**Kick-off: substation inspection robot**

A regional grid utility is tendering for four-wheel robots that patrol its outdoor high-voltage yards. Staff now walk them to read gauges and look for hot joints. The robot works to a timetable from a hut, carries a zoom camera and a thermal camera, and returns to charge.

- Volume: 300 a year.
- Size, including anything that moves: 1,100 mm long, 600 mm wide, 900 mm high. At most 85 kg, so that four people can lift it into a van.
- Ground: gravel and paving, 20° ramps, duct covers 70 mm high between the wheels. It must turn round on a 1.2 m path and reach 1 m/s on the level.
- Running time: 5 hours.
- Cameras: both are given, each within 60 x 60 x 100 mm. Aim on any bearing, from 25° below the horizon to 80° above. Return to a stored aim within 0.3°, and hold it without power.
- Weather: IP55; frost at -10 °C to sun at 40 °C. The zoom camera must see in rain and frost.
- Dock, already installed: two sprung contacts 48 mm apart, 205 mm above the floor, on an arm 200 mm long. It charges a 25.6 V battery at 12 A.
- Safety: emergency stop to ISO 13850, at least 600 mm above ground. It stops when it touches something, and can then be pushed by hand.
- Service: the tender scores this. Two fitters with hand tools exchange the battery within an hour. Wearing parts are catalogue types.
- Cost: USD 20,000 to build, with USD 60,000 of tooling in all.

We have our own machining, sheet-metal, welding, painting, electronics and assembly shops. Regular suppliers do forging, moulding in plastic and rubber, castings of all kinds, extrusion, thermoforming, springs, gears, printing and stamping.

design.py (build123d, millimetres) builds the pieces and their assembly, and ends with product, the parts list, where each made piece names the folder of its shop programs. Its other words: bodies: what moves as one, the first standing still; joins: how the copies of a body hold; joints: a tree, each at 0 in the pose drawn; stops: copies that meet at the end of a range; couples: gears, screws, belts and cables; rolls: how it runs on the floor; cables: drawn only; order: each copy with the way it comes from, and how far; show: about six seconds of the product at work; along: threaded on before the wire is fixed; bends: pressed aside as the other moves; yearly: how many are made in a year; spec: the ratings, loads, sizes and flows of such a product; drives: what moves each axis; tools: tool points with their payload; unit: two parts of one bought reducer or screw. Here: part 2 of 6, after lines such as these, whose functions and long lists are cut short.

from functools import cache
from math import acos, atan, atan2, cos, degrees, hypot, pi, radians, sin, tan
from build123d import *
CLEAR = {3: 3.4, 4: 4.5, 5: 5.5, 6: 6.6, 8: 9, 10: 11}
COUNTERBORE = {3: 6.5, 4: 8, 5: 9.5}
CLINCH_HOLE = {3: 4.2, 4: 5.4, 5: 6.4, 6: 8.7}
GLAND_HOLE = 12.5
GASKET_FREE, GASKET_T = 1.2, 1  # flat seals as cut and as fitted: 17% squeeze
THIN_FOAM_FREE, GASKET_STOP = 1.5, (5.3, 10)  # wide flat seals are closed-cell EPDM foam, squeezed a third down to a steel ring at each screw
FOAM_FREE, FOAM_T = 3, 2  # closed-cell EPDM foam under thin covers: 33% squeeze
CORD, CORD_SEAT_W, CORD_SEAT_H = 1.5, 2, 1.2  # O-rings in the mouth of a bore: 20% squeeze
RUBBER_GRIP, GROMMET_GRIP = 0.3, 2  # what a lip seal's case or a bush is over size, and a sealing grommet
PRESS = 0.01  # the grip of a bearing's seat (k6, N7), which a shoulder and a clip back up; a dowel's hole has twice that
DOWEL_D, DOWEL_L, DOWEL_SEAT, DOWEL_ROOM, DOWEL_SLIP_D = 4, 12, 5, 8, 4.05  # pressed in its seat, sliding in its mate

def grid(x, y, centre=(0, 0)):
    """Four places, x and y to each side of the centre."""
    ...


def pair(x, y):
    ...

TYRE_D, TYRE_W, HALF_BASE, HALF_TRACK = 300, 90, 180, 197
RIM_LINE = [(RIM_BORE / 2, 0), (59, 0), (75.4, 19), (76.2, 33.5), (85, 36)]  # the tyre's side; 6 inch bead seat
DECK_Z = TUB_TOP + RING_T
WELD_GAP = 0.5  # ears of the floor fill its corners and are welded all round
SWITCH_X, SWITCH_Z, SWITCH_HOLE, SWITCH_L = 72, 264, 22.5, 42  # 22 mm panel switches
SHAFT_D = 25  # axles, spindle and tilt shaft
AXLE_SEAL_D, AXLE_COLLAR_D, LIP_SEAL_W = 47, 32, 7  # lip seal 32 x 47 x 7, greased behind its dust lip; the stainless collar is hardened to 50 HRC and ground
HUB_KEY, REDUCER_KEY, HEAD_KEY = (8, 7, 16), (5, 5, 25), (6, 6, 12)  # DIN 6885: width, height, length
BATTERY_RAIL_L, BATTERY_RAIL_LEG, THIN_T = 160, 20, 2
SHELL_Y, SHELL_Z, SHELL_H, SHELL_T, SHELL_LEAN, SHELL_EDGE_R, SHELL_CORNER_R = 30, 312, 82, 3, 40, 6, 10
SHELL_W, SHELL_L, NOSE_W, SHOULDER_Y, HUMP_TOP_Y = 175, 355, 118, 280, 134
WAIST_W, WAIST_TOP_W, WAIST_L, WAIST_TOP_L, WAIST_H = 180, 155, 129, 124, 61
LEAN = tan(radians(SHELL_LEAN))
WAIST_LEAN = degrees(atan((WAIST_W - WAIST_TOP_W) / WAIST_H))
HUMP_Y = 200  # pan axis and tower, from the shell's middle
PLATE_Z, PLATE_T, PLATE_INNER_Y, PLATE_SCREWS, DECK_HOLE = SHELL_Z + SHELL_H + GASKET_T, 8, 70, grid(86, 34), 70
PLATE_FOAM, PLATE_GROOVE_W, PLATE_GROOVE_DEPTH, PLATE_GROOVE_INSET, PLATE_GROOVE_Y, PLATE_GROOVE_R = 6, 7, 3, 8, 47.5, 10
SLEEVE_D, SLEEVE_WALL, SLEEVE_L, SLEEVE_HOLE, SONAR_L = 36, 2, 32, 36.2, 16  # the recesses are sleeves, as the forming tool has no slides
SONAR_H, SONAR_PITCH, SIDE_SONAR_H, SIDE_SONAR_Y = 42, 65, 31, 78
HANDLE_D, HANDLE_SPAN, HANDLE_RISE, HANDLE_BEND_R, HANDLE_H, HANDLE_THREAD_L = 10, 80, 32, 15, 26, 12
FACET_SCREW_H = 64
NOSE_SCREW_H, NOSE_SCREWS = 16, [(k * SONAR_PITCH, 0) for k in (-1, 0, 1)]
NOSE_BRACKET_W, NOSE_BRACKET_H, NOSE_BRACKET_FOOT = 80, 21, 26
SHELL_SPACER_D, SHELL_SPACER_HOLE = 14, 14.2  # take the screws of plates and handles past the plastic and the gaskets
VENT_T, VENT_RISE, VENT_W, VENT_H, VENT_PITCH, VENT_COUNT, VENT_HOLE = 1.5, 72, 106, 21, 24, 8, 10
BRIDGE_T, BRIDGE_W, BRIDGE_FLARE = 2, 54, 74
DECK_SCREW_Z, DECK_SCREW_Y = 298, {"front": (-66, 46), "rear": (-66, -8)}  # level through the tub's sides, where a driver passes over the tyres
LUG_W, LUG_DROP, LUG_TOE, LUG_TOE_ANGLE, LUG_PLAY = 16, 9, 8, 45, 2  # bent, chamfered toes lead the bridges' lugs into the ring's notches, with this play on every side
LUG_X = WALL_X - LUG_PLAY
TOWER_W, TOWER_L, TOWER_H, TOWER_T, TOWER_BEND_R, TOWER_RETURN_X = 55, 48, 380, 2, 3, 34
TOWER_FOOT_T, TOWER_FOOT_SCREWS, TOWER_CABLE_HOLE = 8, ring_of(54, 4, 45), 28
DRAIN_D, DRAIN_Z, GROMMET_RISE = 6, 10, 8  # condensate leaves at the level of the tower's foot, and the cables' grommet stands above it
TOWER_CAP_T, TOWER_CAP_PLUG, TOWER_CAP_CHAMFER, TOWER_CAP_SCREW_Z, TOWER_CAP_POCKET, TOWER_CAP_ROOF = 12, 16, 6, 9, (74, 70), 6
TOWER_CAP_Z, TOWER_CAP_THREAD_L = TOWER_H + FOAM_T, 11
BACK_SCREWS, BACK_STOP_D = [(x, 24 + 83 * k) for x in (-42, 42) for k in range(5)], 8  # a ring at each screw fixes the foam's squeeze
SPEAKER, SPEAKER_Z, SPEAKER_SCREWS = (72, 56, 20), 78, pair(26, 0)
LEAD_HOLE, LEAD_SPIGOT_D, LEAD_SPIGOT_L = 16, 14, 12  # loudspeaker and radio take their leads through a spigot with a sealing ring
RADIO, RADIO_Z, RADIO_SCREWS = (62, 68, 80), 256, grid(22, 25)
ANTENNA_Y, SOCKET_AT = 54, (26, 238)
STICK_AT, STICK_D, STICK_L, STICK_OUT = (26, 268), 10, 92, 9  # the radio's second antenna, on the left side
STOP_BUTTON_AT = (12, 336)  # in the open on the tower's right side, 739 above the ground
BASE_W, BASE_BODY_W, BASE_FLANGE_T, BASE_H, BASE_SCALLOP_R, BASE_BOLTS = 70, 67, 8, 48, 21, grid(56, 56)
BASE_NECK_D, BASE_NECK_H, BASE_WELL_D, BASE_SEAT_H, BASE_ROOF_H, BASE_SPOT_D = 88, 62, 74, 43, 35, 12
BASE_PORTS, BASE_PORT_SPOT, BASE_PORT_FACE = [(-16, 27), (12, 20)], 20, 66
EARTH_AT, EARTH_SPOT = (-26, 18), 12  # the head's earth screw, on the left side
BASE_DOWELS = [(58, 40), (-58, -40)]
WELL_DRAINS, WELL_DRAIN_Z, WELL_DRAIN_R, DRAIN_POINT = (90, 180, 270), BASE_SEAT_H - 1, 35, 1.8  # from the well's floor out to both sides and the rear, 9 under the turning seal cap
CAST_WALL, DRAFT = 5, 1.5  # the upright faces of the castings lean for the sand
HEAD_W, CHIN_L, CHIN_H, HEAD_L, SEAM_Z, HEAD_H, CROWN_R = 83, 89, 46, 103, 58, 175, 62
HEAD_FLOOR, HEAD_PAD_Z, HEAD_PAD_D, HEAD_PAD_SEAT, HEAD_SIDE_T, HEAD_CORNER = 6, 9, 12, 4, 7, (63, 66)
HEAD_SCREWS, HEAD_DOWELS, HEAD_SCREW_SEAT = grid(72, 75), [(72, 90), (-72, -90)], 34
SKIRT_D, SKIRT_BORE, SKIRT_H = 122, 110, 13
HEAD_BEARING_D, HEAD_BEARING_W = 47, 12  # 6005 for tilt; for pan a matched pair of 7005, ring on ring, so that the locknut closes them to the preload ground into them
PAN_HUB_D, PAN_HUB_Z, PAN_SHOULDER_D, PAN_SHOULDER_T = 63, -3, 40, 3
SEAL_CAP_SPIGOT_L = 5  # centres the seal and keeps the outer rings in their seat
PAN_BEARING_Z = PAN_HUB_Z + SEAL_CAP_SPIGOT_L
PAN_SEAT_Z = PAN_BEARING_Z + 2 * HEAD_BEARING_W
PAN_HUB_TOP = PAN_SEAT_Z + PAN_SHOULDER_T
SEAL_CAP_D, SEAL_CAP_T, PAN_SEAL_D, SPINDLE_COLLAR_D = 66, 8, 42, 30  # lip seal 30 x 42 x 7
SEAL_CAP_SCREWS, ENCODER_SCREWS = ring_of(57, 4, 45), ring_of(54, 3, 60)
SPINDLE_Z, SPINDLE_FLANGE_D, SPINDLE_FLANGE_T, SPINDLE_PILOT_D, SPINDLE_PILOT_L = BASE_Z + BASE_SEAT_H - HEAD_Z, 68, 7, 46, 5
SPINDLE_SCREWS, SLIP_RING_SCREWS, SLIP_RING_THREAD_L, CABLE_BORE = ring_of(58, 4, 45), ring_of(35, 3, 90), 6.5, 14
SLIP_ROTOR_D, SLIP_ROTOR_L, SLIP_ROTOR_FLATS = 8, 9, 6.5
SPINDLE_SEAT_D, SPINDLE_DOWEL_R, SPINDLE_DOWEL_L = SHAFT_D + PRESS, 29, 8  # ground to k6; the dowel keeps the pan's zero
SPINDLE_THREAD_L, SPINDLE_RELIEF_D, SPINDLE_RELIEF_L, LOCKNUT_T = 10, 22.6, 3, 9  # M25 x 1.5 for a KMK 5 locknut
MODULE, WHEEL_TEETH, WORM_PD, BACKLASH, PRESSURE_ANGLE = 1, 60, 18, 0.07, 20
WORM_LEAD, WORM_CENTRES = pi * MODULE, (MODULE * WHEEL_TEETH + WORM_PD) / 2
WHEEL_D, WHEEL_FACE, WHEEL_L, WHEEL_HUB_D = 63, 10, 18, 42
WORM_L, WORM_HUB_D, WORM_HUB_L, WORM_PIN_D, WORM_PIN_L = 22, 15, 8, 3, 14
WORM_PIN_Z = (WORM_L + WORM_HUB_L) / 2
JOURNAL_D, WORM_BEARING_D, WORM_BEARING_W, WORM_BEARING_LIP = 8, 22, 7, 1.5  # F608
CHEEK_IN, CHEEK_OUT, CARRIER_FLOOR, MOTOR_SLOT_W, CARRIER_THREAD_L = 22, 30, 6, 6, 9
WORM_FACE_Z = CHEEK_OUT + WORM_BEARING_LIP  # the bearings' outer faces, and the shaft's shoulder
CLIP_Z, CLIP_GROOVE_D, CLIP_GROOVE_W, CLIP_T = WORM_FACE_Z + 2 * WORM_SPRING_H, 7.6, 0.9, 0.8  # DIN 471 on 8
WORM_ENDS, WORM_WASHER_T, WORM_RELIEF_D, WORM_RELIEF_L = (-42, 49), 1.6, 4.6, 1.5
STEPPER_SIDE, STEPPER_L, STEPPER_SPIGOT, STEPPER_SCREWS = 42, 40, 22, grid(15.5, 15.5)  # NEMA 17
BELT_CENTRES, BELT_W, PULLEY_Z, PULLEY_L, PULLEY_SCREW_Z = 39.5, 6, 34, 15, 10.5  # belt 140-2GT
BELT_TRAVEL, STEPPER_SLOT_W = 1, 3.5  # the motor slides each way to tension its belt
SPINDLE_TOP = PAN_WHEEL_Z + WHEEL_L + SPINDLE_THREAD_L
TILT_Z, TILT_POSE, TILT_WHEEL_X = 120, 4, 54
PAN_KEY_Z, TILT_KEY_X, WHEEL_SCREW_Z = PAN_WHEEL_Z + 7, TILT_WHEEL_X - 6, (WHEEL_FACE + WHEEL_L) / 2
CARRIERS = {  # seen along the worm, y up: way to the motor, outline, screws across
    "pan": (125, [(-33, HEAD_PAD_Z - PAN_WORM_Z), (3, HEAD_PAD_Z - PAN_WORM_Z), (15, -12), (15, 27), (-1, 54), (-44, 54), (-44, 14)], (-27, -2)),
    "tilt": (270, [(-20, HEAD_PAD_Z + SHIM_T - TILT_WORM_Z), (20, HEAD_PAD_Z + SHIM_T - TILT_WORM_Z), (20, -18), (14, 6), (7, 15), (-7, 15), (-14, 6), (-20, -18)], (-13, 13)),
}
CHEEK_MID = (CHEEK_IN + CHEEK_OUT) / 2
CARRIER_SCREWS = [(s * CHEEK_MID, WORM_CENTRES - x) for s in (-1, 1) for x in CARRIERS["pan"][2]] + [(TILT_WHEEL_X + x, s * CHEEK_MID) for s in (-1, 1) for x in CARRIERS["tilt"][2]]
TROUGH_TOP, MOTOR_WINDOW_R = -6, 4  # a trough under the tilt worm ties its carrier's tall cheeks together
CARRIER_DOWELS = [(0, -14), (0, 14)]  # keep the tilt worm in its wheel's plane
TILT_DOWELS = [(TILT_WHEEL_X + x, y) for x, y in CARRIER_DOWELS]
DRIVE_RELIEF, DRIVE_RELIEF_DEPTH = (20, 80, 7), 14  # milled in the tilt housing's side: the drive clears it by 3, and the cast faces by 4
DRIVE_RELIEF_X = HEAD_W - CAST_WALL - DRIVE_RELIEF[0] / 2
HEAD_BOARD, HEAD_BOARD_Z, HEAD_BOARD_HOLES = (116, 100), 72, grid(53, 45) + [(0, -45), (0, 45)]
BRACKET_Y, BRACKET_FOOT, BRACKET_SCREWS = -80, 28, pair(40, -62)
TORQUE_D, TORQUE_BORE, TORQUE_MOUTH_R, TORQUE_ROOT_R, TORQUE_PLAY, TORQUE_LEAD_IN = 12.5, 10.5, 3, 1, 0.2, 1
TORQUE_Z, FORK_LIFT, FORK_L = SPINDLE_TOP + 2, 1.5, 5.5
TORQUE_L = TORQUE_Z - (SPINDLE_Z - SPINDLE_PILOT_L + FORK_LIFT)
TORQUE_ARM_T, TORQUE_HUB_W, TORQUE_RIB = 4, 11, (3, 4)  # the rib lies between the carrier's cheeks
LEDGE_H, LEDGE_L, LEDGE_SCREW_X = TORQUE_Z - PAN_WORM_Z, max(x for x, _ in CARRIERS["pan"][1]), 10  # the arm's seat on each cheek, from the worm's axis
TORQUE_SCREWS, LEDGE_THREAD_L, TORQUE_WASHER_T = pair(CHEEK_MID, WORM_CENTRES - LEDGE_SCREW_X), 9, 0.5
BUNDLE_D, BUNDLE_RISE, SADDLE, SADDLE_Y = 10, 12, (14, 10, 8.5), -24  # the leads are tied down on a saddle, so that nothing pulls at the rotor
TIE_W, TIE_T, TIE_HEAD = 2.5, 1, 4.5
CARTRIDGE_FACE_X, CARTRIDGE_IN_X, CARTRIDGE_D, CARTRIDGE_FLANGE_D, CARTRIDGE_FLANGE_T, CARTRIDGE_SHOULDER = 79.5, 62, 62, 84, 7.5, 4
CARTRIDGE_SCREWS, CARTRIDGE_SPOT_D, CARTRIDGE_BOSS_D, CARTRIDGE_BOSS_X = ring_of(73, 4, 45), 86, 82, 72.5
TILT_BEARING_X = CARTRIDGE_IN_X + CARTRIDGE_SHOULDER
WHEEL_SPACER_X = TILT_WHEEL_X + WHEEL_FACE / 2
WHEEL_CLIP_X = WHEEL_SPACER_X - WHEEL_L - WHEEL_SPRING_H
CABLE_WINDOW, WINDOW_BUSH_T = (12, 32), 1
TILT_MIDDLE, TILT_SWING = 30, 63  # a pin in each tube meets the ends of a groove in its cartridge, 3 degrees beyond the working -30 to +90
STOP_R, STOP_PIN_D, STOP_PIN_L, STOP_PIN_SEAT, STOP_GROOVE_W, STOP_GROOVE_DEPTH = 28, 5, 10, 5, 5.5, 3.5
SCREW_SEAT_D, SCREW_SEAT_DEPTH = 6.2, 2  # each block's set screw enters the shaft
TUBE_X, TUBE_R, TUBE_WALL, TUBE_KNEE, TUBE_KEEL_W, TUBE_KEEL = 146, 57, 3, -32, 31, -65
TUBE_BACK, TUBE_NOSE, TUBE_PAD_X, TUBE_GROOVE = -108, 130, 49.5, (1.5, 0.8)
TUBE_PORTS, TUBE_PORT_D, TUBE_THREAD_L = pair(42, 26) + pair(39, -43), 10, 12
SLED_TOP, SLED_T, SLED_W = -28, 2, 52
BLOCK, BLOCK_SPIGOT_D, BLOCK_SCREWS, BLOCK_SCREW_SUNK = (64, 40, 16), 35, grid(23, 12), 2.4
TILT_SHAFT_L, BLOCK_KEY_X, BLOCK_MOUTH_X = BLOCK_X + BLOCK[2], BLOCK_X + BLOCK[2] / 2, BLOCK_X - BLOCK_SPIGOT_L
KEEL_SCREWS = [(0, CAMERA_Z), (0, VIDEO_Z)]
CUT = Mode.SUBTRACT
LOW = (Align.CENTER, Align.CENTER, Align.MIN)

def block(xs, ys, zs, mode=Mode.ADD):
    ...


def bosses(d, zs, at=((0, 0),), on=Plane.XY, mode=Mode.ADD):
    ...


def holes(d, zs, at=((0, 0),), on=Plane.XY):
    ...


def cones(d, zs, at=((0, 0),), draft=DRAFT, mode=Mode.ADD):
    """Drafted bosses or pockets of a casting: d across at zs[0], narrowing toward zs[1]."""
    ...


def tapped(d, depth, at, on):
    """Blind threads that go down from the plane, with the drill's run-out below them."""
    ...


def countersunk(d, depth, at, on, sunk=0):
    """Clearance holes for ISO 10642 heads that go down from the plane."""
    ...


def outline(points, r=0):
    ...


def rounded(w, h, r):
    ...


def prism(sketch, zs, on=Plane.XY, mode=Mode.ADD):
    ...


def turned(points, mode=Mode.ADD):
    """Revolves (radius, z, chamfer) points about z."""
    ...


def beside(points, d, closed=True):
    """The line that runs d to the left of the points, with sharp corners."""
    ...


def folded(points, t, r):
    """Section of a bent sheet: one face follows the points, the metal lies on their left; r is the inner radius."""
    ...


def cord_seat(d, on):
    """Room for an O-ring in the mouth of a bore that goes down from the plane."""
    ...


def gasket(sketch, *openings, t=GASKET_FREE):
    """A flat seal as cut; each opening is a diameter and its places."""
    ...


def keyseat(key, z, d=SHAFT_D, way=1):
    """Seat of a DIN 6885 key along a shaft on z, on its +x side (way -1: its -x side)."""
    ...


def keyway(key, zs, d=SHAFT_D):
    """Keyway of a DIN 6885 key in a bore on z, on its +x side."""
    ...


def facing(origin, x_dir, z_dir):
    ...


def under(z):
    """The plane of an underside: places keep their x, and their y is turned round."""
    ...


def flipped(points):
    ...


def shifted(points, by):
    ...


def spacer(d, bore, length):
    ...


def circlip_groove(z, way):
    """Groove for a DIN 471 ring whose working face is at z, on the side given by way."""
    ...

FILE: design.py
def make_tyre():
    r, w, (seat_r, seat_z), (lip_r, lip_z) = TYRE_D / 2, TYRE_W / 2, *RIM_LINE[3:]
    seat_r -= RUBBER_GRIP
    with BuildPart() as p:
        with BuildSketch(Plane.XZ):
            with BuildLine():
                Polyline((seat_r, 0), (seat_r, seat_z), (lip_r + 1, lip_z + 0.3))
                side = ThreePointArc((lip_r + 1, lip_z + 0.3), (r - 38, w), (r - 15, w - 6))
                shoulder = TangentArc(side @ 1, (r - 3, w - 22), tangent=side % 1)
                RadiusArc(shoulder @ 1, (r, 0), 90)
                Line((r, 0), (seat_r, 0))
            make_face()
            with Locations((r - 1, 6), (r - 3, 19)):  # tread grooves
                Rectangle(5, 2.5, mode=CUT)
            mirror(about=Plane.XZ)
            with Locations((r - 40, 0)):  # the air
                Ellipse(30, w - 8, mode=CUT)
        revolve(axis=Axis.Z)
        for way in (-1, 1):  # notches in the shoulders
            with Locations(*[Rot(0, 0, 10 * k + 2.5 * way) * Pos(r - 5, 0, way * (w - 13)) * Rot(0, -45 * way, 0) for k in range(36)]):
                Box(9, 3, 20, mode=CUT)
    return p.part


# ================================================================ shell; the origin is the middle of its rim
def hump_line():
    """The front hump's outline at the rim."""
    inner = SHELL_H * LEAN - HUMP_TOP_Y
    return [(NOSE_W, -SHELL_L), (SHELL_W, -SHOULDER_Y), (SHELL_W, inner), (-SHELL_W, inner), (-SHELL_W, -SHOULDER_Y), (-NOSE_W, -SHELL_L)]


def shell_body(wall=0, below=10):
    """Both humps and the waist as one solid, less a wall, and carried on below the rim."""
    with BuildPart() as hump:
        with BuildSketch(Plane.XY.offset(-below)):
            add(outline(beside(hump_line(), wall / cos(radians(SHELL_LEAN)) - below * LEAN)))
        extrude(amount=SHELL_H - wall + below, taper=SHELL_LEAN)
        fillet([e for e in hump.edges() if 0 < e.center().Z < SHELL_H - SHELL_EDGE_R], SHELL_CORNER_R - wall)
        fillet(hump.faces().sort_by(Axis.Z)[-1].edges(), SHELL_EDGE_R - wall)
    with BuildPart() as waist:
        for on, foot, top, mode in ((Plane.XZ, WAIST_W, WAIST_TOP_W, Mode.ADD), (Plane.YZ, WAIST_L, WAIST_TOP_L, Mode.INTERSECT)):
            slope = (foot - top) / WAIST_H
            side = [(foot - z * slope - wall * hypot(1, slope), z) for z in (-below, WAIST_H - wall)]
            prism(outline(side + [(-a, z) for a, z in side[::-1]]), (-SHELL_L, SHELL_L), on, mode)
        fillet([e for e in waist.edges() if 0 < e.center().Z < WAIST_H - SHELL_EDGE_R], SHELL_CORNER_R - wall)
        fillet(waist.faces().sort_by(Axis.Z)[-1].edges(), SHELL_EDGE_R - wall)
    with BuildPart() as p:
        add([hump.part, hump.part.rotate(Axis.Z, 180), waist.part])
    return p.part


def level_plane(x, y, z, heading):
    """An upright plane that looks toward a heading (0 is -y, 90 is +x), with y up."""
    return facing((x, y, z), (cos(radians(heading)), sin(radians(heading)), 0), (sin(radians(heading)), -cos(radians(heading)), 0))


def turned_round(plane):
    return Plane(Rot(0, 0, 180) * Location(plane))


def sonar_planes():
    """Where the sonars' axes leave the humps: five ahead, five behind."""
    (nose_w, nose_y), (side_x, side_y) = beside(hump_line(), SONAR_H * LEAN)[:2]
    heading = degrees(atan2(SHELL_L - SHOULDER_Y, SHELL_W - NOSE_W))
    corner = [level_plane(s * (nose_w + side_x) / 2, (nose_y + side_y) / 2, SONAR_H, s * heading) for s in (-1, 1)]
    ahead = [corner[0], *[level_plane(k * SONAR_PITCH, nose_y, SONAR_H, 0) for k in (-1, 0, 1)], corner[1]]
    return ahead + [turned_round(plane) for plane in ahead]  # the rear five


def side_sonar_planes():
    x = WAIST_W - SIDE_SONAR_H * tan(radians(WAIST_LEAN))
    return [level_plane(s * x, y, SIDE_SONAR_H, s * 90) for s in (-1, 1) for y in (-SIDE_SONAR_Y, SIDE_SONAR_Y)]


def facet(side, y, h):
    """The plane of a hump's side facet, h above the rim; z points out and x along the robot."""
    return facing((side * (SHELL_W - h * LEAN), y, h), (0, side, 0), (side * cos(radians(SHELL_LEAN)), 0, sin(radians(SHELL_LEAN))))


def facets(h):
    return [facet(side, y, h) for y in (-HUMP_Y, HUMP_Y) for side in (-1, 1)]


def vent_plane():
    """The rear hump's forward face."""
    return facing((0, HUMP_TOP_Y - (SHELL_H - VENT_RISE) * LEAN, VENT_RISE), (1, 0, 0), (0, -cos(radians(SHELL_LEAN)), sin(radians(SHELL_LEAN))))


def nose_plane():
    """The front hump's forward face, at its three screws."""
    return facing((0, NOSE_SCREW_H * LEAN - SHELL_L, NOSE_SCREW_H), (1, 0, 0), vent_plane().z_dir)


HANDLE_FEET = pair(HANDLE_SPAN / 2, 0)
VENTS = [((k - (VENT_COUNT - 1) / 2) * VENT_PITCH, 0) for k in range(VENT_COUNT)]


def make_shell():
    with BuildPart() as p:
        add(shell_body())
        add(shell_body(SHELL_T, 12), mode=CUT)
        split(bisect_by=Plane.XY)
        for plane in sonar_planes() + side_sonar_planes():
            holes(SLEEVE_HOLE, (-22, 20), on=plane)
        for plane in facets(HANDLE_H):
            holes(SHELL_SPACER_HOLE, (-5, 1), HANDLE_FEET, plane)
        for plane in facets(FACET_SCREW_H):
            holes(CLEAR[5], (-5, 1), on=plane)
        for y in (-HUMP_Y, HUMP_Y):
            holes(DECK_HOLE, (SHELL_H - 5, SHELL_H), [(0, y)])
            holes(SHELL_SPACER_HOLE, (SHELL_H - 5, SHELL_H), shifted(PLATE_SCREWS, (0, y)))
        holes(VENT_HOLE, (-5, 1), VENTS, vent_plane())
        holes(CLEAR[4], (-5, 1), NOSE_SCREWS, nose_plane())
    return p.part


def sleeve(lean):
    """A sonar's recess: a tube whose mouth is mitred flush with its facet."""
    with BuildPart() as p:
        bosses(SLEEVE_D, (-SLEEVE_L, SLEEVE_D))
        holes(SLEEVE_D - 2 * SLEEVE_WALL, (-SLEEVE_L, SLEEVE_D))
        split(bisect_by=Plane.XY.rotated((-lean, 0, 0)), keep=Keep.BOTTOM)
    return p.part


def make_sonar_sleeve():
    return sleeve(SHELL_LEAN)


def make_side_sleeve():
    return sleeve(WAIST_LEAN)


def make_vent_panel():
    flare = VENT_H * sin(radians(SHELL_LEAN)) * LEAN / 2 + 2
    with BuildPart() as p:
        with BuildSketch():
            add(outline([(-VENT_W - 2 * flare, -VENT_H / 2), (VENT_W + 2 * flare, -VENT_H / 2), (VENT_W, VENT_H / 2), (-VENT_W, VENT_H / 2)], 1.5))
            with Locations(*VENTS), Locations((0, -2.5), (0, 2.5)):
                SlotOverall(16, 2, mode=CUT)
        extrude(amount=VENT_T)
    return p.part


def make_handle():
    half = HANDLE_SPAN / 2
    with BuildPart() as p:
        with BuildLine(Plane.XZ) as path:
            FilletPolyline((-half, 0), (-half, HANDLE_RISE), (half, HANDLE_RISE), (half, 0), radius=HANDLE_BEND_R)
        with BuildSketch():
            with Locations((-half, 0)):
                Circle(HANDLE_D / 2)
        sweep(path=path.line)
        tapped(5, HANDLE_THREAD_L, HANDLE_FEET, under(0))
    return p.part


def make_bridge():
    """Lies inside a hump and carries its plate and handles; z = 0 is the shell's rim."""
    foot, top = DECK_Z - SHELL_Z, SHELL_H - SHELL_T
    leg_x = lambda z: SHELL_W - z * LEAN - SHELL_T / cos(radians(SHELL_LEAN))
    line = [(LUG_X, foot), (leg_x(foot), foot), (leg_x(top), top)]
    with BuildPart() as p:
        prism(folded(line + [(-x, z) for x, z in line[::-1]], BRIDGE_T, BRIDGE_T), (-BRIDGE_W, BRIDGE_FLARE), Plane.XZ)
        block((-110, 110), (-BRIDGE_FLARE, -BRIDGE_W), (top - 8, top), CUT)
        for side in (-1, 1):  # the legs flare toward their feet
            flare = [(-BRIDGE_FLARE - 1, -15), (-BRIDGE_FLARE, -15), (-BRIDGE_W, 46), (-BRIDGE_W, 70), (-BRIDGE_FLARE - 1, 70)]
            prism(outline([(side * y, up) for y, up in flare]), (-5.5, 0), facet(side, 0, HANDLE_H), CUT)
            holes(CLEAR[5], (-6, 0), HANDLE_FEET, facet(side, 0, HANDLE_H))
            holes(CLINCH_HOLE[5], (-6, 0), on=facet(side, 0, FACET_SCREW_H))
        holes(DECK_HOLE, (top - BRIDGE_T, top))
        holes(CLEAR[6], (top - BRIDGE_T, top), PLATE_SCREWS)
    return p.part


def make_deck_lug():
    """Hangs from the edge of a bridge's foot in an open corner weld; the origin is its nut."""
    top = DECK_Z + BRIDGE_T / 2 - DECK_SCREW_Z
    toe = (-LUG_DROP - LUG_TOE * cos(radians(LUG_TOE_ANGLE)), LUG_TOE * sin(radians(LUG_TOE_ANGLE)))
    with BuildPart() as p:
        prism(folded([toe, (-LUG_DROP, 0), (top, 0)], BRIDGE_T, BRIDGE_T), (-LUG_W / 2, LUG_W / 2), Plane.YZ)
        chamfer(p.faces().sort_by(Axis.Z)[-1].edges().sort_by(SortBy.LENGTH)[:2], 4)
        holes(CLINCH_HOLE[5], (0, BRIDGE_T))
    return p.part


def make_nose_bracket():
    """Stands on the deck ring and leans against the inside of the shell's nose; z = 0 is the shell's rim."""
    foot = DECK_Z - SHELL_Z
    leg_y = lambda z: z * LEAN + SHELL_T / cos(radians(SHELL_LEAN)) - SHELL_L
    line = [(leg_y(NOSE_BRACKET_H), NOSE_BRACKET_H), (leg_y(foot), foot), (leg_y(foot) + NOSE_BRACKET_FOOT, foot)]
    with BuildPart() as p:
        prism(folded(line, THIN_T, THIN_T), (-NOSE_BRACKET_W, NOSE_BRACKET_W), Plane.YZ)
        holes(CLINCH_HOLE[4], (-6, 0), NOSE_SCREWS, nose_plane())
    return p.part


def make_plate_spacer():
    return make_ring(CLEAR[6], SHELL_SPACER_D, SHELL_T + GASKET_T)


def make_handle_spacer():
    return make_ring(CLEAR[5], SHELL_SPACER_D, SHELL_T)


def plate_outline():
    """The white plate on a hump, about the pan axis or the tower's middle."""
    (nose_w, nose_y), (side_x, side_y) = shifted(beside(hump_line(), SHELL_H * LEAN + 1)[:2], (0, HUMP_Y))
    return outline([(nose_w, nose_y), (side_x, side_y), (side_x, PLATE_INNER_Y, 8), (-side_x, PLATE_INNER_Y, 8), (-side_x, side_y), (-nose_w, nose_y)], 4)


def plate_frame(w):
    """A band of that width along the line of a plate's seal."""
    def edge(out):
        half = shifted(beside(hump_line(), SHELL_H * LEAN + PLATE_GROOVE_INSET - out)[:2], (0, HUMP_Y))
        half.append((half[-1][0], PLATE_GROOVE_Y + out))
        return outline(half + [(-x, y) for x, y in half[::-1]], PLATE_GROOVE_R + out)
    return edge(w / 2) - edge(-w / 2)


def deck_plate():
    prism(plate_outline(), (0, PLATE_T))
    prism(plate_frame(PLATE_GROOVE_W), (0, PLATE_GROOVE_DEPTH), mode=CUT)
    holes(6, (0, PLATE_T), PLATE_SCREWS)


def make_plate_gasket():
    with BuildPart() as p:
        prism(plate_frame(PLATE_FOAM), (0, PLATE_FOAM))
    return p.part


def make_head_plate():
    with BuildPart() as p:
        deck_plate()
        holes(DECK_HOLE, (0, PLATE_T))
        holes(6, (0, PLATE_T), BASE_BOLTS)
        holes(DOWEL_D - 2 * PRESS, (PLATE_T - DOWEL_SEAT, PLATE_T), BASE_DOWELS)
    return p.part


def make_tower_plate():
    with BuildPart() as p:
        deck_plate()
        holes(TOWER_CABLE_HOLE, (0, PLATE_T))
        holes(CLEAR[6], (0, PLATE_T), TOWER_FOOT_SCREWS)
    return p.part


# ================================================================ tower
TOWER_BACK_Y = TOWER_L - TOWER_T - FOAM_T


def tower_room(play=0):
    """The inside of the tower's section."""
    return Pos(0, (TOWER_BACK_Y - TOWER_L) / 2) * rounded(2 * (TOWER_W - TOWER_T - play), TOWER_L + TOWER_BACK_Y - 2 * (TOWER_T + play), TOWER_BEND_R + 1)


def make_tower_body():
    line = [(-TOWER_RETURN_X, TOWER_BACK_Y), (-TOWER_W, TOWER_BACK_Y), (-TOWER_W, -TOWER_L)]
    with BuildPart() as p:
        prism(folded(line + [(-x, y) for x, y in line[::-1]], TOWER_T, TOWER_BEND_R), (0, TOWER_H))
        holes(CLINCH_HOLE[4], (-TOWER_L, 0), BACK_SCREWS, Plane.XZ)
        holes(CLEAR[4], (0, TOWER_L), shifted(SPEAKER_SCREWS, (0, SPEAKER_Z)), Plane.XZ)
        holes(LEAD_HOLE, (0, TOWER_L), [(0, SPEAKER_Z)], Plane.XZ)
        holes(CLEAR[4], (-TOWER_W, TOWER_W), [(0, TOWER_CAP_Z - TOWER_CAP_SCREW_Z)], Plane.YZ)
        holes(GLAND_HOLE, (TOWER_W - TOWER_T, TOWER_W), [SOCKET_AT, STICK_AT], Plane.YZ)
        holes(SWITCH_HOLE, (-TOWER_W, TOWER_T - TOWER_W), [STOP_BUTTON_AT], Plane.YZ)
    return p.part


def make_tower_foot():
    with BuildPart() as p:
        prism(tower_room(0.05), (0, TOWER_FOOT_T))
        block((WELD_GAP - TOWER_RETURN_X, TOWER_RETURN_X - WELD_GAP), (0, TOWER_BACK_Y), (0, TOWER_FOOT_T))  # the sill of the back's gasket
        holes(TOWER_CABLE_HOLE, (0, TOWER_FOOT_T))
        holes(6, (0, TOWER_FOOT_T), TOWER_FOOT_SCREWS)
    return p.part


def make_tower_back():
    with BuildPart() as p:
        prism(Pos(0, TOWER_H / 2) * rounded(2 * (TOWER_W - 4), TOWER_H, 1), (0, TOWER_T))
        holes(CLEAR[4], (0, TOWER_T), BACK_SCREWS + shifted(RADIO_SCREWS, (0, RADIO_Z)))
        holes(LEAD_HOLE, (0, TOWER_T), [(0, RADIO_Z)])
        holes(DRAIN_D, (0, TOWER_T), [(0, DRAIN_Z)])
    return p.part


def make_back_gasket():
    """A U on the returns and the sill; the roof gasket closes it above."""
    with BuildPart() as p:
        prism(Pos(0, TOWER_H / 2) * rounded(2 * (TOWER_W - TOWER_T - TOWER_BEND_R), TOWER_H, 1), (0, FOAM_FREE))
        block((-TOWER_RETURN_X, TOWER_RETURN_X), (TOWER_FOOT_T, TOWER_H), (0, FOAM_FREE), CUT)
        holes(BACK_STOP_D, (0, FOAM_FREE), BACK_SCREWS)
    return p.part


def tower_roof():
    return rounded(2 * TOWER_W, 2 * TOWER_L, TOWER_CAP_CHAMFER + 1)


def make_roof_gasket():
    """Round the cap's plug, on the top edges of body and back."""
    with BuildPart() as p:
        prism(tower_roof() - tower_room(0.3), (0, FOAM_FREE))
    return p.part


def tower_cap_side(side):
    return level_plane(side * (TOWER_W - TOWER_T - 0.3), 0, -TOWER_CAP_SCREW_Z, side * 90)


def make_tower_cap():
    with BuildPart() as p:
        prism(tower_roof(), (0, TOWER_CAP_T))
        chamfer(p.edges().group_by(Axis.Z)[-1], TOWER_CAP_CHAMFER)
        prism(tower_room(0.3), (-TOWER_CAP_PLUG, 0))
        prism(rounded(*TOWER_CAP_POCKET, 8), (-TOWER_CAP_PLUG, TOWER_CAP_T - TOWER_CAP_ROOF), mode=CUT)
        for side in (-1, 1):
            tapped(4, TOWER_CAP_THREAD_L, [(0, 0)], tower_cap_side(side))
    return p.part


# ================================================================ head castings; stock is what the mill takes off them
SLOPE = tan(radians(DRAFT))


def scalloped(w, r):
    """The pan base's body: a square with its corners hollowed for the bolts."""
    with BuildSketch() as s:
        Rectangle(2 * w, 2 * w)
        with Locations(*grid(BASE_BODY_W - 2, BASE_BODY_W - 2)):
            Circle(r, mode=CUT)
        fillet(s.vertices(), 3)
    return s.sketch


def pan_base_casting(stock=0):
    rise = (BASE_H - BASE_FLANGE_T) * SLOPE
    with BuildPart() as p:
        loft([Plane.XY.offset(z) * rounded(2 * (BASE_W - z * SLOPE), 2 * (BASE_W - z * SLOPE), 10 - z * SLOPE) for z in (-stock, BASE_FLANGE_T)], ruled=True)
        loft([Plane.XY.offset(z) * scalloped(BASE_BODY_W - d, BASE_SCALLOP_R + d) for z, d in ((BASE_FLANGE_T, 0), (BASE_H, rise))], ruled=True)
        cones(BASE_NECK_D, (BASE_H, BASE_NECK_H))
        cones(BASE_WELL_D, (BASE_NECK_H, BASE_SEAT_H + stock), mode=CUT)
        room = lambda z: BASE_BODY_W - CAST_WALL - 1 - z * SLOPE
        loft([Plane.XY.offset(z) * outline([(x, y, 36) for x, y in ((-room(z), -room(z)), (room(z), -room(z)), (room(z), room(z)), (-room(z), room(z)))], 8)
              for z in (-stock, BASE_ROOF_H)], ruled=True, mode=CUT)
        fillet([e for e in p.edges() if abs(e.center().Z - BASE_ROOF_H) < 0.01], 3)
        if stock:
            cones(SPINDLE_FLANGE_D + 1, (BASE_ROOF_H, BASE_ROOF_H - stock), draft=10)
    return p.part


def base_front():
    return facing((0, -BASE_PORT_FACE, 0), (1, 0, 0), (0, -1, 0))


def base_left():
    return level_plane(BASE_PORT_FACE, 0, 0, 90)

def well_drains():
    return [level_plane(0, 0, WELL_DRAIN_Z, heading).offset(BASE_BODY_W) for heading in WELL_DRAINS]


def make_pan_base():
    with BuildPart() as p:
        add(pan_base_casting())
        holes(SPINDLE_PILOT_D, (BASE_ROOF_H, BASE_SEAT_H))
        cord_seat(SPINDLE_PILOT_D, Plane.XY.offset(BASE_SEAT_H))
        holes(CLEAR[4], (BASE_ROOF_H, BASE_SEAT_H), SPINDLE_SCREWS)
        holes(DOWEL_D - 2 * PRESS, (BASE_SEAT_H - SPINDLE_DOWEL_L / 2, BASE_SEAT_H), [(0, SPINDLE_DOWEL_R)])
        holes(DOWEL_SLIP_D, (0, DOWEL_ROOM), BASE_DOWELS)
        holes(CLEAR[6], (0, BASE_FLANGE_T), BASE_BOLTS)
        holes(BASE_SPOT_D, (BASE_FLANGE_T - 1, BASE_FLANGE_T), BASE_BOLTS)
        holes(BASE_PORT_SPOT, (0, 3), BASE_PORTS, base_front())
        holes(12, (-10, 0), BASE_PORTS, base_front())  # M12 x 1.5
        holes(EARTH_SPOT, (0, 3), [EARTH_AT], base_left())
        holes(5, (-14, 0), [EARTH_AT], base_left())
        for side in well_drains():
            holes(DRAIN_D, (WELL_DRAIN_R - BASE_BODY_W, 0), on=side)
            with Locations(side.offset(WELL_DRAIN_R - BASE_BODY_W - DRAIN_POINT)):
                Cone(0, DRAIN_D / 2, DRAIN_POINT, align=LOW, mode=CUT)
    return p.part


def make_base_gasket():
    """A steel ring round each bolt fixes its squeeze and carries the head."""
    return gasket(rounded(2 * BASE_W, 2 * BASE_W, 10), (12.4, BASE_BOLTS), (CLEAR[4], BASE_DOWELS), (2 * (BASE_BODY_W - CAST_WALL - 1), [(0, 0)]), t=THIN_FOAM_FREE)


def head_room(w, l, ease=0):
    """The head's inside from above, with a screw block in each corner."""
    x, y = HEAD_CORNER[0] + ease, HEAD_CORNER[1] + ease
    half = [(x, -l), (x, -y), (w, -y), (w, y), (x, y), (x, l)]
    return outline(half + [(-a, -b) for a, b in half], 4)


def pan_housing_casting(stock=0):
    side = lambda z: HEAD_W - (SEAM_Z - z) * SLOPE
    flare = (HEAD_L - CHIN_L) / (SEAM_Z - 2 - CHIN_H)
    with BuildPart() as p:
        outer = [(0, CHIN_L - CHIN_H * SLOPE), (CHIN_H, CHIN_L), (SEAM_Z - 2, HEAD_L), (SEAM_Z + stock, HEAD_L + (2 + stock) * SLOPE)]
        loft([Plane.XY.offset(z) * rounded(2 * side(z), 2 * l, 4) for z, l in outer], ruled=True)
        inner = [(HEAD_FLOOR, CHIN_L - CAST_WALL - (CHIN_H - HEAD_FLOOR) * SLOPE), (CHIN_H + 2, CHIN_L - CAST_WALL), (SEAM_Z, CHIN_L - CAST_WALL + flare * (SEAM_Z - CHIN_H - 2))]
        inner += [(SEAM_Z + stock, inner[-1][1] + stock * SLOPE)] * bool(stock)
        loft([Plane.XY.offset(z) * head_room(side(z) - CAST_WALL, l, (z - SEAM_Z) * SLOPE) for z, l in inner], ruled=True, mode=CUT)
        cones(SKIRT_D, (0, -SKIRT_H))
        cones(SKIRT_BORE + 2 * SKIRT_H * SLOPE, (-SKIRT_H, 0), mode=CUT)
        cones(PAN_HUB_D + 2, (0, PAN_HUB_Z - stock))
        cones(PAN_HUB_D, (HEAD_FLOOR, PAN_HUB_TOP + stock))
        fillet([e for e in p.edges() if abs(e.center().Z - HEAD_FLOOR) < 0.01], 2.5)
        fillet([e for e in p.edges().filter_by(GeomType.CIRCLE) if abs(e.center().Z) < 0.01 and e.radius > PAN_HUB_D / 2], 2)
        cones(HEAD_PAD_D, (HEAD_FLOOR, HEAD_PAD_Z + stock), CARRIER_SCREWS + BRACKET_SCREWS + TILT_DOWELS, 3)
    return p.part


def make_pan_housing():
    with BuildPart() as p:
        add(pan_housing_casting())
        mouth, seat = PAN_HUB_Z + CORD_SEAT_H, (HEAD_BEARING_D - PRESS) / 2
        cord_seat(HEAD_BEARING_D, under(PAN_HUB_Z))
        turned([(0, mouth), (seat + 0.3, mouth), (seat, mouth + 0.3), (seat, PAN_SEAT_Z), (0, PAN_SEAT_Z)], CUT)
        holes(PAN_SHOULDER_D, (PAN_SEAT_Z, PAN_HUB_TOP))
        tapped(3, 8, flipped(SEAL_CAP_SCREWS), under(PAN_HUB_Z))
        tapped(3, 8, ENCODER_SCREWS, Plane.XY.offset(PAN_HUB_TOP))
        holes(CLEAR[4], (0, HEAD_PAD_Z), CARRIER_SCREWS + BRACKET_SCREWS)
        holes(COUNTERBORE[4], (0, HEAD_PAD_SEAT), CARRIER_SCREWS + BRACKET_SCREWS)
        holes(CLEAR[5], (0, SEAM_Z), HEAD_SCREWS)
        holes(COUNTERBORE[5], (0, HEAD_SCREW_SEAT), HEAD_SCREWS)
        holes(DOWEL_D - 2 * PRESS, (SEAM_Z - DOWEL_SEAT, SEAM_Z), HEAD_DOWELS)
        holes(DOWEL_D - 2 * PRESS, (HEAD_PAD_Z - DOWEL_SEAT, HEAD_PAD_Z), TILT_DOWELS)
    return p.part


def crown(l, top, r, bottom):
    """The tilt housing from the side."""
    with BuildSketch() as s:
        add(outline([(-l + bottom * SLOPE, bottom), (l - bottom * SLOPE, bottom), (l - top * SLOPE, top), (top * SLOPE - l, top)]))
        fillet(s.vertices().group_by(Axis.Y)[-1], r)
    return s.sketch


BELL_Z = SEAM_Z + GASKET_T
BELL_H, BELL_AXIS, BELL_BLOCK_H = HEAD_H - BELL_Z, TILT_Z - BELL_Z, 20
BELL_SLOPE = tan(radians(1))


def bell(w, wall, below):
    """The tilt housing's body, w to each side, less a wall under its crown."""
    with BuildPart() as p:
        prism(crown(HEAD_L - wall, BELL_H - wall, CROWN_R - wall, -below), (-w - 1, w + 1), Plane.YZ)
        side = [(w - z * BELL_SLOPE, z) for z in (-below - 1, BELL_H + 1)]
        prism(outline(side + [(-x, z) for x, z in side[::-1]]), (-HEAD_L - 1, HEAD_L + 1), Plane.XZ, Mode.INTERSECT)
        fillet([e for e in p.edges() if abs(e.center().X) > w - 5 and e.center().Z > 1], 4)
    return p.part


def tilt_housing_casting(stock=0):
    with BuildPart() as room:
        add(bell(HEAD_W - HEAD_SIDE_T, CAST_WALL, stock + 1))
        for x, y in grid(HEAD_CORNER[0] + 20, HEAD_CORNER[1] + 30):  # screw blocks
            prism(Pos(x, y) * rounded(40, 60, 4), (-stock - 1, BELL_BLOCK_H), mode=CUT)
        for side in (-1, 1):
            holes(CARTRIDGE_BOSS_D, (CARTRIDGE_BOSS_X - CARTRIDGE_FACE_X, 0), on=cheek(side))
    with BuildPart() as p:
        add(bell(HEAD_W, 0, stock))
        add(room.part, mode=CUT)
    return p.part


def cheek(side, z=BELL_AXIS):
    """The spot face for a cartridge; z points out."""
    return level_plane(side * CARTRIDGE_FACE_X, 0, z, side * 90)


def drive_relief():
    return Pos(DRIVE_RELIEF_X, 0) * rounded(*DRIVE_RELIEF)


def make_tilt_housing():
    with BuildPart() as p:
        add(tilt_housing_casting())
        for side in (-1, 1):
            holes(CARTRIDGE_SPOT_D, (0, 5), on=cheek(side))
            holes(CARTRIDGE_D, (-10, 0), on=cheek(side))
            cord_seat(CARTRIDGE_D, cheek(side))
            holes(4, (-10, 0), CARTRIDGE_SCREWS, cheek(side))
        tapped(5, 13, HEAD_SCREWS, under(0))
        holes(DOWEL_SLIP_D, (0, DOWEL_ROOM), HEAD_DOWELS)
        prism(drive_relief(), (0, DRIVE_RELIEF_DEPTH), mode=CUT)
    return p.part


def make_head_gasket():
    """A steel washer in each screw hole fixes its squeeze, and so the tilt worm's centres."""
    return gasket(rounded(2 * HEAD_W, 2 * HEAD_L, 4) - head_room(HEAD_W - HEAD_SIDE_T, HEAD_L - CAST_WALL - 1), (10.4, HEAD_SCREWS), (CLEAR[4], HEAD_DOWELS), t=THIN_FOAM_FREE)


# ================================================================ pan and tilt mechanism
def make_spindle():
    r, flange, top, collar = SHAFT_D / 2, SPINDLE_FLANGE_D / 2, SPINDLE_TOP - SPINDLE_Z, PAN_BEARING_Z - SPINDLE_Z
    relief, seat = top - SPINDLE_THREAD_L - 1, PAN_SEAT_Z - SPINDLE_Z
    with BuildPart() as p:
        turned([(CABLE_BORE / 2, -SPINDLE_PILOT_L, 0.5), (SPINDLE_PILOT_D / 2 - 0.025, -SPINDLE_PILOT_L, 0.5), (SPINDLE_PILOT_D / 2 - 0.025, 0), (flange, 0, 0.5), (flange, SPINDLE_FLANGE_T, 0.5),
                (SPINDLE_COLLAR_D / 2, SPINDLE_FLANGE_T), (SPINDLE_COLLAR_D / 2, collar, 0.8), (SPINDLE_SEAT_D / 2, collar), (SPINDLE_SEAT_D / 2, seat), (r, seat + 1), (r, relief - SPINDLE_RELIEF_L),
                (SPINDLE_RELIEF_D / 2, relief - SPINDLE_RELIEF_L), (SPINDLE_RELIEF_D / 2, relief), (r, relief), (r, top, 1), (CABLE_BORE / 2, top, 1)])
        keyseat(HEAD_KEY, PAN_KEY_Z - SPINDLE_Z)
        holes(4, (0, SPINDLE_FLANGE_T), SPINDLE_SCREWS)
        holes(DOWEL_SLIP_D, (0, SPINDLE_FLANGE_T), [(SPINDLE_DOWEL_R, 0)])
        tapped(3, SLIP_RING_THREAD_L, flipped(SLIP_RING_SCREWS), under(-SPINDLE_PILOT_L))
    return p.part


def make_wheel_spacer():
    return spacer(31, SHAFT_D + 0.1, TILT_BEARING_X - WHEEL_SPACER_X)


def make_seal_cap():
    spigot, top, bore = HEAD_BEARING_D / 2 - 0.025, SEAL_CAP_T + SEAL_CAP_SPIGOT_L, PAN_SEAL_D / 2 - 2
    with BuildPart() as p:
        turned([(PAN_SEAL_D / 2, 0, 0.8), (SEAL_CAP_D / 2, 0, 0.5), (SEAL_CAP_D / 2, SEAL_CAP_T, 0.3), (spigot, SEAL_CAP_T), (spigot, top, 0.5),
                (bore, top, 1), (bore, LIP_SEAL_W), (PAN_SEAL_D / 2, LIP_SEAL_W)])
        holes(CLEAR[3], (0, SEAL_CAP_T), SEAL_CAP_SCREWS)
    return p.part


def stop_groove():
    swing = TILT_SWING - degrees((STOP_GROOVE_W - STOP_PIN_D) / 2 / STOP_R)
    with BuildSketch() as s:
        with BuildLine(mode=Mode.PRIVATE):
            arc = CenterArc((0, 0), STOP_R, -90 - swing, 2 * swing)
        SlotArc(arc, STOP_GROOVE_W)
    return s.sketch


def make_cartridge():
    r, neck = CARTRIDGE_D / 2 - 0.025, CARTRIDGE_FACE_X - CARTRIDGE_IN_X
    top, seat = neck + CARTRIDGE_FLANGE_T, (HEAD_BEARING_D - PRESS) / 2
    with BuildPart() as p:
        turned([(PAN_SHOULDER_D / 2, 0), (r, 0, 0.8), (r, neck), (CARTRIDGE_FLANGE_D / 2, neck, 0.3), (CARTRIDGE_FLANGE_D / 2, top, 0.5), (seat, top, 0.8),
                (seat, CARTRIDGE_SHOULDER), (PAN_SHOULDER_D / 2, CARTRIDGE_SHOULDER)])
        countersunk(4, CARTRIDGE_FLANGE_T, CARTRIDGE_SCREWS, Plane.XY.offset(top))
        prism(stop_groove(), (top - STOP_GROOVE_DEPTH, top), mode=CUT)
        tapped(3, 8, ENCODER_SCREWS, under(0))
    return p.part


def make_tilt_shaft():
    r = SHAFT_D / 2
    with BuildPart() as p:
        turned([(CABLE_BORE / 2, -TILT_SHAFT_L, 1), (r, -TILT_SHAFT_L, 1), (r, TILT_SHAFT_L, 1), (CABLE_BORE / 2, TILT_SHAFT_L, 1)])
        for way in (-1, 1):
            circlip_groove(way * (TILT_BEARING_X + HEAD_BEARING_W), way)
            circlip_groove(way * BLOCK_MOUTH_X, -way)
            holes(SCREW_SEAT_D, (-r, SCREW_SEAT_DEPTH - r), [(0, way * BLOCK_KEY_X)], Plane.XZ)
            keyseat(HEAD_KEY, way * BLOCK_KEY_X)
        circlip_groove(WHEEL_CLIP_X, -1)
        keyseat(HEAD_KEY, TILT_KEY_X)
        with BuildSketch(facing((0, 0, 0), (0, 0, 1), (1, 0, 0))):
            SlotOverall(CABLE_WINDOW[1], CABLE_WINDOW[0])
        extrude(amount=r, mode=CUT)
    return p.part


WORM_TIP_R, WORM_ROOT_R = WORM_PD / 2 + MODULE, WORM_PD / 2 - 1.25 * MODULE


def worm_gap(r):
    """Half the width of the worm's groove at a radius."""
    return WORM_LEAD / 4 + (r - WORM_PD / 2) * tan(radians(PRESSURE_ANGLE))


def tooth_gap(h):
    """What the worm's thread sweeps out of its wheel, h from the wheel's middle plane."""
    def flank(r, side):
        def swept(a):
            across = WORM_CENTRES - r * cos(a)
            thread = MODULE / 2 * atan2(h, across) + side * ((WORM_LEAD + BACKLASH) / 2 - worm_gap(hypot(across, h)))
            return a - (r * sin(a) - thread) / (MODULE * WHEEL_TEETH / 2)
        angle = side * max(side * swept(radians(a)) for a in range(-20, 21))
        return (r * cos(angle), r * sin(angle))
    root, out = WORM_CENTRES - ((WORM_TIP_R + 0.25 * MODULE) ** 2 - h ** 2) ** 0.5, WHEEL_D / 2 + 0.2
    up, down = [[flank(r, side) for r in (root, (root + out) / 2, out)[::-side]] for side in (-1, 1)]
    with BuildSketch() as s:
        with BuildLine():
            ThreePointArc(*up)
            Line(up[-1], down[0])
            ThreePointArc(*down)
            Line(down[-1], up[0])
        make_face()
    return s.sketch


def make_worm_wheel():
    """Throated, so that its teeth wrap the worm and touch it along a line; one of them stands on +x."""
    bore, middle = SHAFT_D / 2 + 0.01, WHEEL_FACE / 2
    with BuildPart() as gap:
        loft([Plane.XY.offset(middle + h) * tooth_gap(h) for h in (-middle - 0.2, 0, middle + 0.2)])
    with BuildPart() as p:
        turned([(bore, 0, 0.5), (WHEEL_D / 2, 0), (WHEEL_D / 2, WHEEL_FACE), (WHEEL_HUB_D / 2, WHEEL_FACE), (WHEEL_HUB_D / 2, WHEEL_L, 0.5), (bore, WHEEL_L, 0.5)])
        with Locations((0, 0, middle)):
            Torus(WORM_CENTRES, WORM_PD / 2 - MODULE, mode=CUT)
        with PolarLocations(0, WHEEL_TEETH, 180 / WHEEL_TEETH):
            add(gap.part, mode=CUT)
        keyway(HEAD_KEY, (0, WHEEL_L))
        holes(4, (0, WHEEL_HUB_D / 2), [(0, WHEEL_SCREW_Z)], Plane.YZ)
    return p.part


def make_worm():
    bore, half = JOURNAL_D / 2 + 0.01, WORM_L / 2
    with BuildPart() as groove:
        with BuildLine() as turn:
            Helix(WORM_LEAD, WORM_LEAD, WORM_PD / 2)
        out = WORM_TIP_R + 0.3
        sweep(Plane.XZ * outline([(WORM_ROOT_R, -worm_gap(WORM_ROOT_R)), (out, -worm_gap(out)), (out, worm_gap(out)), (WORM_ROOT_R, worm_gap(WORM_ROOT_R))]), turn.line, is_frenet=True)
    with BuildPart() as p:
        turned([(bore, -half, 0.3), (WORM_TIP_R, -half), (WORM_TIP_R, half), (WORM_HUB_D / 2, half), (WORM_HUB_D / 2, half + WORM_HUB_L, 0.5), (bore, half + WORM_HUB_L, 0.3)])
        for k in range(-4, 4):
            add(groove.part.moved(Pos(0, 0, k * WORM_LEAD)), mode=CUT)
        holes(WORM_PIN_D, (-WORM_TIP_R, WORM_TIP_R), [(0, WORM_PIN_Z)], Plane.YZ)
    return p.part


def make_worm_shaft():
    r, groove, flank, relief = JOURNAL_D / 2, CLIP_GROOVE_D / 2, CLIP_Z + CLIP_T, -WORM_FACE_Z - WORM_RELIEF_L
    with BuildPart() as p:
        turned([(0, WORM_ENDS[0]), (3, WORM_ENDS[0], 0.6), (3, relief), (WORM_RELIEF_D / 2, relief), (WORM_RELIEF_D / 2, -WORM_FACE_Z), (r, -WORM_FACE_Z, 0.3),
                (r, flank - CLIP_GROOVE_W), (groove, flank - CLIP_GROOVE_W), (groove, flank), (r, flank), (r, WORM_ENDS[1], 0.5), (0, WORM_ENDS[1])])
        holes(WORM_PIN_D - 2 * PRESS, (-r, r), [(0, WORM_PIN_Z)], Plane.YZ)
    return p.part


def motor_place(axis):
    way = radians(CARRIERS[axis][0])
    return (BELT_CENTRES * cos(way), BELT_CENTRES * sin(way))


def carrier_foot(axis):
    return Plane.XZ.offset(-CARRIERS[axis][1][0][1])


def gap_floor(axis):
    """How far down a carrier is open between its cheeks."""
    return TROUGH_TOP if axis == "tilt" else CARRIERS[axis][1][0][1] + CARRIER_FLOOR


def carrier(axis):
    """A U that holds a worm's bearings and its stepper."""
    heading, line, screws = CARRIERS[axis]
    x, y = motor_place(axis)
    with BuildPart() as p:
        prism(outline(line, 2), (-CHEEK_OUT, CHEEK_OUT))
        block((-60, 60), (gap_floor(axis), 60), (-CHEEK_IN, CHEEK_IN), CUT)
        holes(WORM_BEARING_D - PRESS, (-CHEEK_OUT, CHEEK_OUT))
        with BuildSketch(Plane.XY.offset(CHEEK_IN)):
            for w, at in ((STEPPER_SPIGOT + 0.2, [(x, y)]), (STEPPER_SLOT_W, shifted(STEPPER_SCREWS, (x, y)))):
                with Locations(*at):
                    SlotCenterToCenter(2 * BELT_TRAVEL, w, heading)
        extrude(amount=CHEEK_OUT - CHEEK_IN, mode=CUT)
        block((-60, x), (y - MOTOR_SLOT_W / 2, y + MOTOR_SLOT_W / 2), (CHEEK_IN, CHEEK_OUT), CUT)  # lets the motor's shaft in
        tapped(4, CARRIER_THREAD_L, [(a, s * CHEEK_MID) for a in screws for s in (-1, 1)], carrier_foot(axis))
    return p.part


def carrier_ledge():
    return facing((LEDGE_SCREW_X, LEDGE_H, 0), (0, 0, 1), (0, 1, 0))


def make_pan_carrier():
    with BuildPart() as p:
        add(carrier("pan"))
        block((0, 60), (LEDGE_H, 60), (-CHEEK_OUT, CHEEK_OUT), CUT)
        tapped(3, LEDGE_THREAD_L, pair(CHEEK_MID, 0), carrier_ledge())
    return p.part


def make_torque_tube():
    """z = 0 is the underside of its arm."""
    front, rear, tail = WORM_CENTRES - LEDGE_L, WORM_CENTRES - TORQUE_PLAY, SADDLE_Y - SADDLE[1] / 2
    half = [(SADDLE[0] / 2, tail), (SADDLE[0] / 2, -TORQUE_HUB_W), (TORQUE_HUB_W, -TORQUE_HUB_W / 2), (TORQUE_HUB_W, TORQUE_HUB_W / 2), (CHEEK_OUT, front), (CHEEK_OUT, rear)]
    rib, jaw, foot = CHEEK_IN - TORQUE_PLAY, SLIP_ROTOR_FLATS / 2 + TORQUE_PLAY, -TORQUE_L
    gap = [(jaw + TORQUE_LEAD_IN, foot), (jaw, foot + TORQUE_LEAD_IN), (jaw, foot + FORK_L)]
    with BuildPart() as fork:
        bosses(TORQUE_D, (foot, foot + FORK_L))
        prism(outline(gap + [(-y, z) for y, z in gap[::-1]]), (-TORQUE_D, TORQUE_D), Plane.YZ, CUT)
    with BuildPart() as p:
        prism(outline(half + [(-x, y) for x, y in half[::-1]], 2), (0, TORQUE_ARM_T))
        bosses(TORQUE_D, (foot, 0))
        holes(TORQUE_BORE, (foot, TORQUE_ARM_T))
        for d, r in ((TORQUE_D, TORQUE_ROOT_R), (TORQUE_BORE, TORQUE_MOUTH_R)):
            fillet(p.edges().filter_by(GeomType.CIRCLE).filter_by(lambda e: abs(2 * e.radius - d) < 0.01).sort_by(Axis.Z)[-1], r)
        add(fork.part)
        prism(outline([(-rib, 0), (-rib, -TORQUE_RIB[1], TORQUE_LEAD_IN), (rib, -TORQUE_RIB[1], TORQUE_LEAD_IN), (rib, 0)]), (-front - TORQUE_RIB[0], -front), Plane.XZ)
        holes(CLEAR[3], (0, TORQUE_ARM_T), TORQUE_SCREWS)
        prism(Pos(0, SADDLE_Y) * rounded(*SADDLE[:2], 2), (0, SADDLE[2]))
        holes(BUNDLE_D, (-SADDLE[1] / 2, SADDLE[1] / 2), [(0, BUNDLE_RISE)], Plane.XZ.offset(-SADDLE_Y))
        with Locations(*pair(SADDLE[0] / 2, SADDLE_Y)):  # notches for the tie
            Box(SADDLE[0] - BUNDLE_D, TIE_W + 0.5, SADDLE[2], align=LOW, mode=CUT)
    return p.part


def motor_window():
    """Seen from the side; its round corners lie beyond the stepper's travel."""
    return rounded(STEPPER_SIDE + 2 * (BELT_TRAVEL + MOTOR_WINDOW_R), 2 * CHEEK_IN, MOTOR_WINDOW_R)


def make_tilt_carrier():
    with BuildPart() as p:
        add(carrier("tilt"))
        prism(Pos(motor_place("tilt")[1], 0) * motor_window(), (-STEPPER_SIDE, STEPPER_SIDE), Plane.YZ, CUT)
        holes(DOWEL_SLIP_D, (-CARRIER_FLOOR, 0), CARRIER_DOWELS, carrier_foot("tilt"))
    return p.part


def make_board_bracket():
    top = HEAD_BOARD_Z + HEAD_BOARD[1] / 2 + 2 - HEAD_PAD_Z
    with BuildPart() as p:
        prism(folded([(0, top), (0, 0), (BRACKET_FOOT, 0)], THIN_T, THIN_T), (-HEAD_BOARD[0] / 2 - 2, HEAD_BOARD[0] / 2 + 2), Plane.YZ)
        holes(CLINCH_HOLE[4], (0, THIN_T), shifted(BRACKET_SCREWS, (0, -BRACKET_Y)))
        holes(CLINCH_HOLE[3], (-THIN_T, 0), shifted(HEAD_BOARD_HOLES, (0, HEAD_BOARD_Z - HEAD_PAD_Z)), Plane.XZ)
    return p.part


# ================================================================ camera tubes
def tube_outline(wall=0):
    keel = beside([(-TUBE_R, 0), (-TUBE_R, TUBE_KNEE), (-TUBE_KEEL_W, TUBE_KEEL), (TUBE_KEEL_W, TUBE_KEEL), (TUBE_R, TUBE_KNEE), (TUBE_R, 0)], wall, closed=False)
    with BuildSketch() as s:
        with BuildLine():
            Polyline(*keel)
            ThreePointArc(keel[-1], (0, TUBE_R - wall), keel[0])
        make_face()
    return s.sketch


def tube_room():
    """The extrusion's void, with its side pads and four screw bosses."""
    with BuildSketch() as s:
        add(tube_outline(TUBE_WALL))
        Rectangle(2 * TUBE_PAD_X, 4 * TUBE_R, mode=Mode.INTERSECT)
        with Locations(*TUBE_PORTS):
            Circle(TUBE_PORT_D / 2, mode=CUT)
        with Locations(*[(x + 3 * x / abs(x), y + 2 * y / abs(y)) for x, y in TUBE_PORTS]):
            Circle(TUBE_PORT_D / 2, mode=CUT)
        offset(amount=-1)
        offset(amount=1)
    return s.sketch


def tube_section():
    with BuildSketch() as s:
        add(tube_outline())
        add(tube_room(), mode=CUT)
        with Locations((0, SLED_TOP - SLED_T / 2 + 0.15)):
            Rectangle(2 * SLED_W + 0.6, SLED_T + 0.3, mode=CUT)
        with Locations(*pair(TUBE_R, 0)):
            Rectangle(2 * TUBE_GROOVE[1], TUBE_GROOVE[0], mode=CUT)
    return s.sketch


def tube_side(side):
    """The outer face of a tube's side wall, at the tilt axis."""
    return facing((side * TUBE_R, 0, 0), (0, 0, -side), (side, 0, 0))


def stop_place(side):
    """The stop pin on that face: straight below the axis at the middle of the tilt's range."""
    return (side * STOP_R * sin(radians(TILT_MIDDLE)), -STOP_R * cos(radians(TILT_MIDDLE)))


KEEL = Plane.XZ.offset(-TUBE_KEEL)


def camera_tube(side):
    with BuildPart() as p:
        prism(tube_section(), (TUBE_BACK, TUBE_NOSE))
        tapped(4, TUBE_THREAD_L, TUBE_PORTS, Plane.XY.offset(TUBE_NOSE))
        tapped(4, TUBE_THREAD_L, flipped(TUBE_PORTS), under(TUBE_BACK))
        holes(BLOCK_SPIGOT_D, (-10, 0), on=tube_side(side))
        countersunk(4, 9, BLOCK_SCREWS, tube_side(side), BLOCK_SCREW_SUNK)
        holes(STOP_PIN_D - 2 * PRESS, (-STOP_PIN_SEAT, 0), [stop_place(side)], tube_side(side))
        holes(CLEAR[4], (-TUBE_WALL, 0), KEEL_SCREWS, KEEL)
    return p.part


def make_left_tube():
    return camera_tube(-1)


def make_right_tube():
    return camera_tube(1)
